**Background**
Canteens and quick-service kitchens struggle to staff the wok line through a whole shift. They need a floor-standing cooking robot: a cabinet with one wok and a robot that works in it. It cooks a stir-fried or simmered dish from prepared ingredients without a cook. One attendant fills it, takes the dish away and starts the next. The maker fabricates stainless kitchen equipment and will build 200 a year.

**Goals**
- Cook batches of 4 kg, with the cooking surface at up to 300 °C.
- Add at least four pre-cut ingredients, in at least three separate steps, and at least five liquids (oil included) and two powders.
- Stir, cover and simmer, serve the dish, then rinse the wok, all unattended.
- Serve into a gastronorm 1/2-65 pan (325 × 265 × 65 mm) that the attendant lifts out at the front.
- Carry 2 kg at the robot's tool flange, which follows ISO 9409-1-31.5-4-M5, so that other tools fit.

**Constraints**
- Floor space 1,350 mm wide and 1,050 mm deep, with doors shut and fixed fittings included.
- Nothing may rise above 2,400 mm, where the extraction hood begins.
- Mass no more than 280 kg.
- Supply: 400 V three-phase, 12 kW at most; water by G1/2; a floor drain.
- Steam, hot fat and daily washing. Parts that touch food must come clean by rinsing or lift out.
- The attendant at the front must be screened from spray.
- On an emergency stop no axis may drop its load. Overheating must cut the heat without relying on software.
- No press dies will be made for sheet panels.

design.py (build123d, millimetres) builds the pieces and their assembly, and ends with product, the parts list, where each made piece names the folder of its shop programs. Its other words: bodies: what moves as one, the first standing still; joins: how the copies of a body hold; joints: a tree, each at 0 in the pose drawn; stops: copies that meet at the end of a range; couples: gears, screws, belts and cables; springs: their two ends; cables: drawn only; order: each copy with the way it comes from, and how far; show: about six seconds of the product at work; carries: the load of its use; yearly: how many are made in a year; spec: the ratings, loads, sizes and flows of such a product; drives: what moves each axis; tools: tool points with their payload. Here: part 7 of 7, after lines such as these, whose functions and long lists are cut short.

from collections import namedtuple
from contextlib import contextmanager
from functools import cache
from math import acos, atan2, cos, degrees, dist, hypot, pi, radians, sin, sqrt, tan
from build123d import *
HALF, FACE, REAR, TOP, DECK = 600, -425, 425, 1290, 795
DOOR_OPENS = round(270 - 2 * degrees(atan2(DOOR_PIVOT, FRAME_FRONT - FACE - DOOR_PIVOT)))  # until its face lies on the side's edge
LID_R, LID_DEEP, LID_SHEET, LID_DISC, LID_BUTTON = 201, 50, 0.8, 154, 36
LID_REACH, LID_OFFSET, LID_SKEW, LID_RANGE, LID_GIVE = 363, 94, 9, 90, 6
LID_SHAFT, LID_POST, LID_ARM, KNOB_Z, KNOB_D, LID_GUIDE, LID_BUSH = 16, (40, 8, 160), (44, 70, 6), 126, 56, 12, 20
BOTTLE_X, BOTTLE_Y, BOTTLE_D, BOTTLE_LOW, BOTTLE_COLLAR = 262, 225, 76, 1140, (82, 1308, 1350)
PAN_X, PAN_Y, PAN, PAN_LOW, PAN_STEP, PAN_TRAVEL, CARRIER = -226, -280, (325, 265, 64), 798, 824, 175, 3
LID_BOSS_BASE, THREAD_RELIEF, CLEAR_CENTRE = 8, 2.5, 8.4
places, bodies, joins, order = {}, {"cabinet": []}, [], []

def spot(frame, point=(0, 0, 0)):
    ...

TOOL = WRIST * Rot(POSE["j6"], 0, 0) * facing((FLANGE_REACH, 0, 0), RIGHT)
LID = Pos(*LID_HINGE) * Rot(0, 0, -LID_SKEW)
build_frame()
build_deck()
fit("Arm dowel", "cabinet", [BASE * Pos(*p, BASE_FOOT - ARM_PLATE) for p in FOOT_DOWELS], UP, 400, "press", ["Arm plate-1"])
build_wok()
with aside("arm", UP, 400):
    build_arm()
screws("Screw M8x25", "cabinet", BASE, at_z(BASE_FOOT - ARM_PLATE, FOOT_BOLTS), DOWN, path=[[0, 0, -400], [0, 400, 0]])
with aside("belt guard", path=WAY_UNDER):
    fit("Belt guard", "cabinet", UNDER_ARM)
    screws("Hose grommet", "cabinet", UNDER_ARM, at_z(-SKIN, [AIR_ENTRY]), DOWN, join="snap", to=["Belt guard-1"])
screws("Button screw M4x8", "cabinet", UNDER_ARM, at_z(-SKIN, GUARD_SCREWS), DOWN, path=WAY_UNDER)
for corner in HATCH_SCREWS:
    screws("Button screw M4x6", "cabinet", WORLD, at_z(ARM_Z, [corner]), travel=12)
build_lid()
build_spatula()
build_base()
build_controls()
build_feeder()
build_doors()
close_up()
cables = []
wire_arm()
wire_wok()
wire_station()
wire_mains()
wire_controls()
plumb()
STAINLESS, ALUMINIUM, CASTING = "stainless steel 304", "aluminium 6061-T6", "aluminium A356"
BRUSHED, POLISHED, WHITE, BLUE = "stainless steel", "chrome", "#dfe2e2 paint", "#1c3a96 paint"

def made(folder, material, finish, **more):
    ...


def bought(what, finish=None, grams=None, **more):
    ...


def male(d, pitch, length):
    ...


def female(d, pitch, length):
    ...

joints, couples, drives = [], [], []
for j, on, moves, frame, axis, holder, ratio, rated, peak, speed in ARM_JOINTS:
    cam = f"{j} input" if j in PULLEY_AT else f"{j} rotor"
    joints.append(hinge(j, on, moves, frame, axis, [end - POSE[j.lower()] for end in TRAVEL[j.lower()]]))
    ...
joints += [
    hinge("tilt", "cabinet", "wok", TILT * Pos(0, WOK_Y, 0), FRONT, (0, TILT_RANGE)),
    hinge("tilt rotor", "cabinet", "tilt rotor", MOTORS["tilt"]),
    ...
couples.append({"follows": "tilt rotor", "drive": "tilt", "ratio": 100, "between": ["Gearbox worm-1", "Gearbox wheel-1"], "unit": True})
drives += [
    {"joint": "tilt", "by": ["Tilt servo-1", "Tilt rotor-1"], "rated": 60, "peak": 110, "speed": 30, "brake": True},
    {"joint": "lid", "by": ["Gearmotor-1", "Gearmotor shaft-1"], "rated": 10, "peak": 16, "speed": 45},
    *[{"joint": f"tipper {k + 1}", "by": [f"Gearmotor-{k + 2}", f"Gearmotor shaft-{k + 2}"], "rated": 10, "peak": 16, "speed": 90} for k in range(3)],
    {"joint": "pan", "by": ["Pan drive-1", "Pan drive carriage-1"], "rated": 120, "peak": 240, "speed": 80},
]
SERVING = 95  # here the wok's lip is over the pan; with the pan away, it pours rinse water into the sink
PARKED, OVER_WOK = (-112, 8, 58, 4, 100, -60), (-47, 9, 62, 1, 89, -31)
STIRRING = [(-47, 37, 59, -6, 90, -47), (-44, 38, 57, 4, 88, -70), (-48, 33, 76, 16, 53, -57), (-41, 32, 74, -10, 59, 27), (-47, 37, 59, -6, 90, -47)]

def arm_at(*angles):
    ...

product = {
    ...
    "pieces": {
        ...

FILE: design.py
        "Mains gland": bought("cable gland M32", "black plastic", 35, threads=male(32, 1.5, 22)),
        "Gland nut": bought("locknut M32x1.5", "black plastic", 8, threads=female(32, 1.5, 7)),
        "Water inlet": bought("bulkhead nipple G1/2", STAINLESS, 80, threads=male(20.96, 1.814, 22)),
        "Water valve": bought("solenoid valve G1/2 with backflow preventer, 24 V 8 W, 0.1 to 0.9 MPa", STAINLESS, 350, threads=female(20.96, 1.814, 22)),
        "Drain outlet": bought("drain bulkhead G1 1/2 for 41 mm hose", "grey plastic", 50, threads=male(47.8, 2.309, 22)),
        "Drain branch": bought("waste branch G1 1/2 with two hose sockets", "grey plastic", 110, threads=female(47.8, 2.309, 22)),
        "Side glass": bought("toughened glass 5 mm, 454x436", "clear", material="glass"),
        "Front glass": bought("toughened glass 5 mm, cut to shape", "clear", material="glass"),
        "Window frame": made("window_frame", "steel DC01", "black paint"),
        "Pan": bought("gastronorm pan GN 1/2-65", POLISHED, 750, material=STAINLESS),
        "Dispenser bottle": bought("dispenser bottle 800 ml", "#c5cedb plastic", 85, material="PP", threads=[{"male": True, "d": 28, "pitch": 3, "from": [0, 0, BOTTLE_COLLAR[2] - BOTTLE_LOW + 4], "to": [0, 0, BOTTLE_COLLAR[2] - BOTTLE_LOW + 12]}]),
        "Dispenser pump": bought("dispenser pump head 28/400", "chrome", 45, threads=female(28, 3, 8)),
    },
    "bodies": bodies,
    "joins": joins,
    "joints": joints,
    "couples": couples,
    "drives": drives,
    "stops": [
        {"joint": "lid seat", "at": 0, "between": ["Lid washer-1", "Lid bush-1"]},
        {"joint": "lid seat", "at": LID_GIVE, "between": ["Lid boss-1", "Lid bush-1"]},
        *[{"joint": f"{side} door", "at": 0, "between": [f"Door strike-{k}", f"Door catch-{k}"]} for k, side in enumerate(("left", "right"), 1)],
        *[{"joint": f"{side.lower()} door", "at": DOOR_OPENS, "between": [f"{side} door-1", f"{side} side-1"]} for side in ("Left", "Right")],
    ],
    "springs": [{"copy": "Lid spring-1", "from": ["lid", spot(LID, (0, LID_DEEP + LID_BOSS_BASE - LID_OFFSET, LID_REACH))], "to": ["lid arm", spot(LID, (0, LID_SHAFT / 2 - LID_BUSH, LID_REACH))]}],
    "tools": [{"on": "Tool flange-1", "at": spot(TOOL), "payload_kg": 2}],
    "cables": cables,
    "order": order,
    "show": [
        {"move": {**arm_at(*PARKED), "pan": PAN_TRAVEL}, "seconds": 0.6},
        {"move": {"tipper 1": 130}, "seconds": 0.35},
        {"move": {"tipper 1": 0, "tipper 2": 130}, "seconds": 0.35},
        {"move": {"tipper 2": 0, "tipper 3": 130}, "seconds": 0.35},
        {"move": {"tipper 3": 0}, "seconds": 0.3},
        {"move": arm_at(*OVER_WOK), "seconds": 0.5},
        *[{"move": arm_at(*pose), "seconds": 0.35} for pose in STIRRING],
        {"move": arm_at(*OVER_WOK), "seconds": 0.35},
        {"move": arm_at(*PARKED), "seconds": 0.5},
        {"move": {"lid": LID_RANGE}, "seconds": 0.5},
        {"move": {"lid": 0}, "seconds": 0.4},
        {"move": {"tilt": SERVING}, "seconds": 0.7},
        {"move": {"tilt": 0}, "seconds": 0.5},
    ],
    "carries": [{"on": ["Bowl-1"], "newtons": 40}, {"on": ["Pan-1"], "newtons": 40}],  # a batch of 4 kg
    "spec": {
        "size": [2 * HALF, None, None],
        "grams": 250000,
        "volts": 400,
        "watts": 12000,
        "hot": {"Bowl-1": 300, "Water heater-1": 60},
        "mates": [["Water inlet-1", "G1/2"], ["Tool flange-1", "PCD 31.5"]],
    },
}
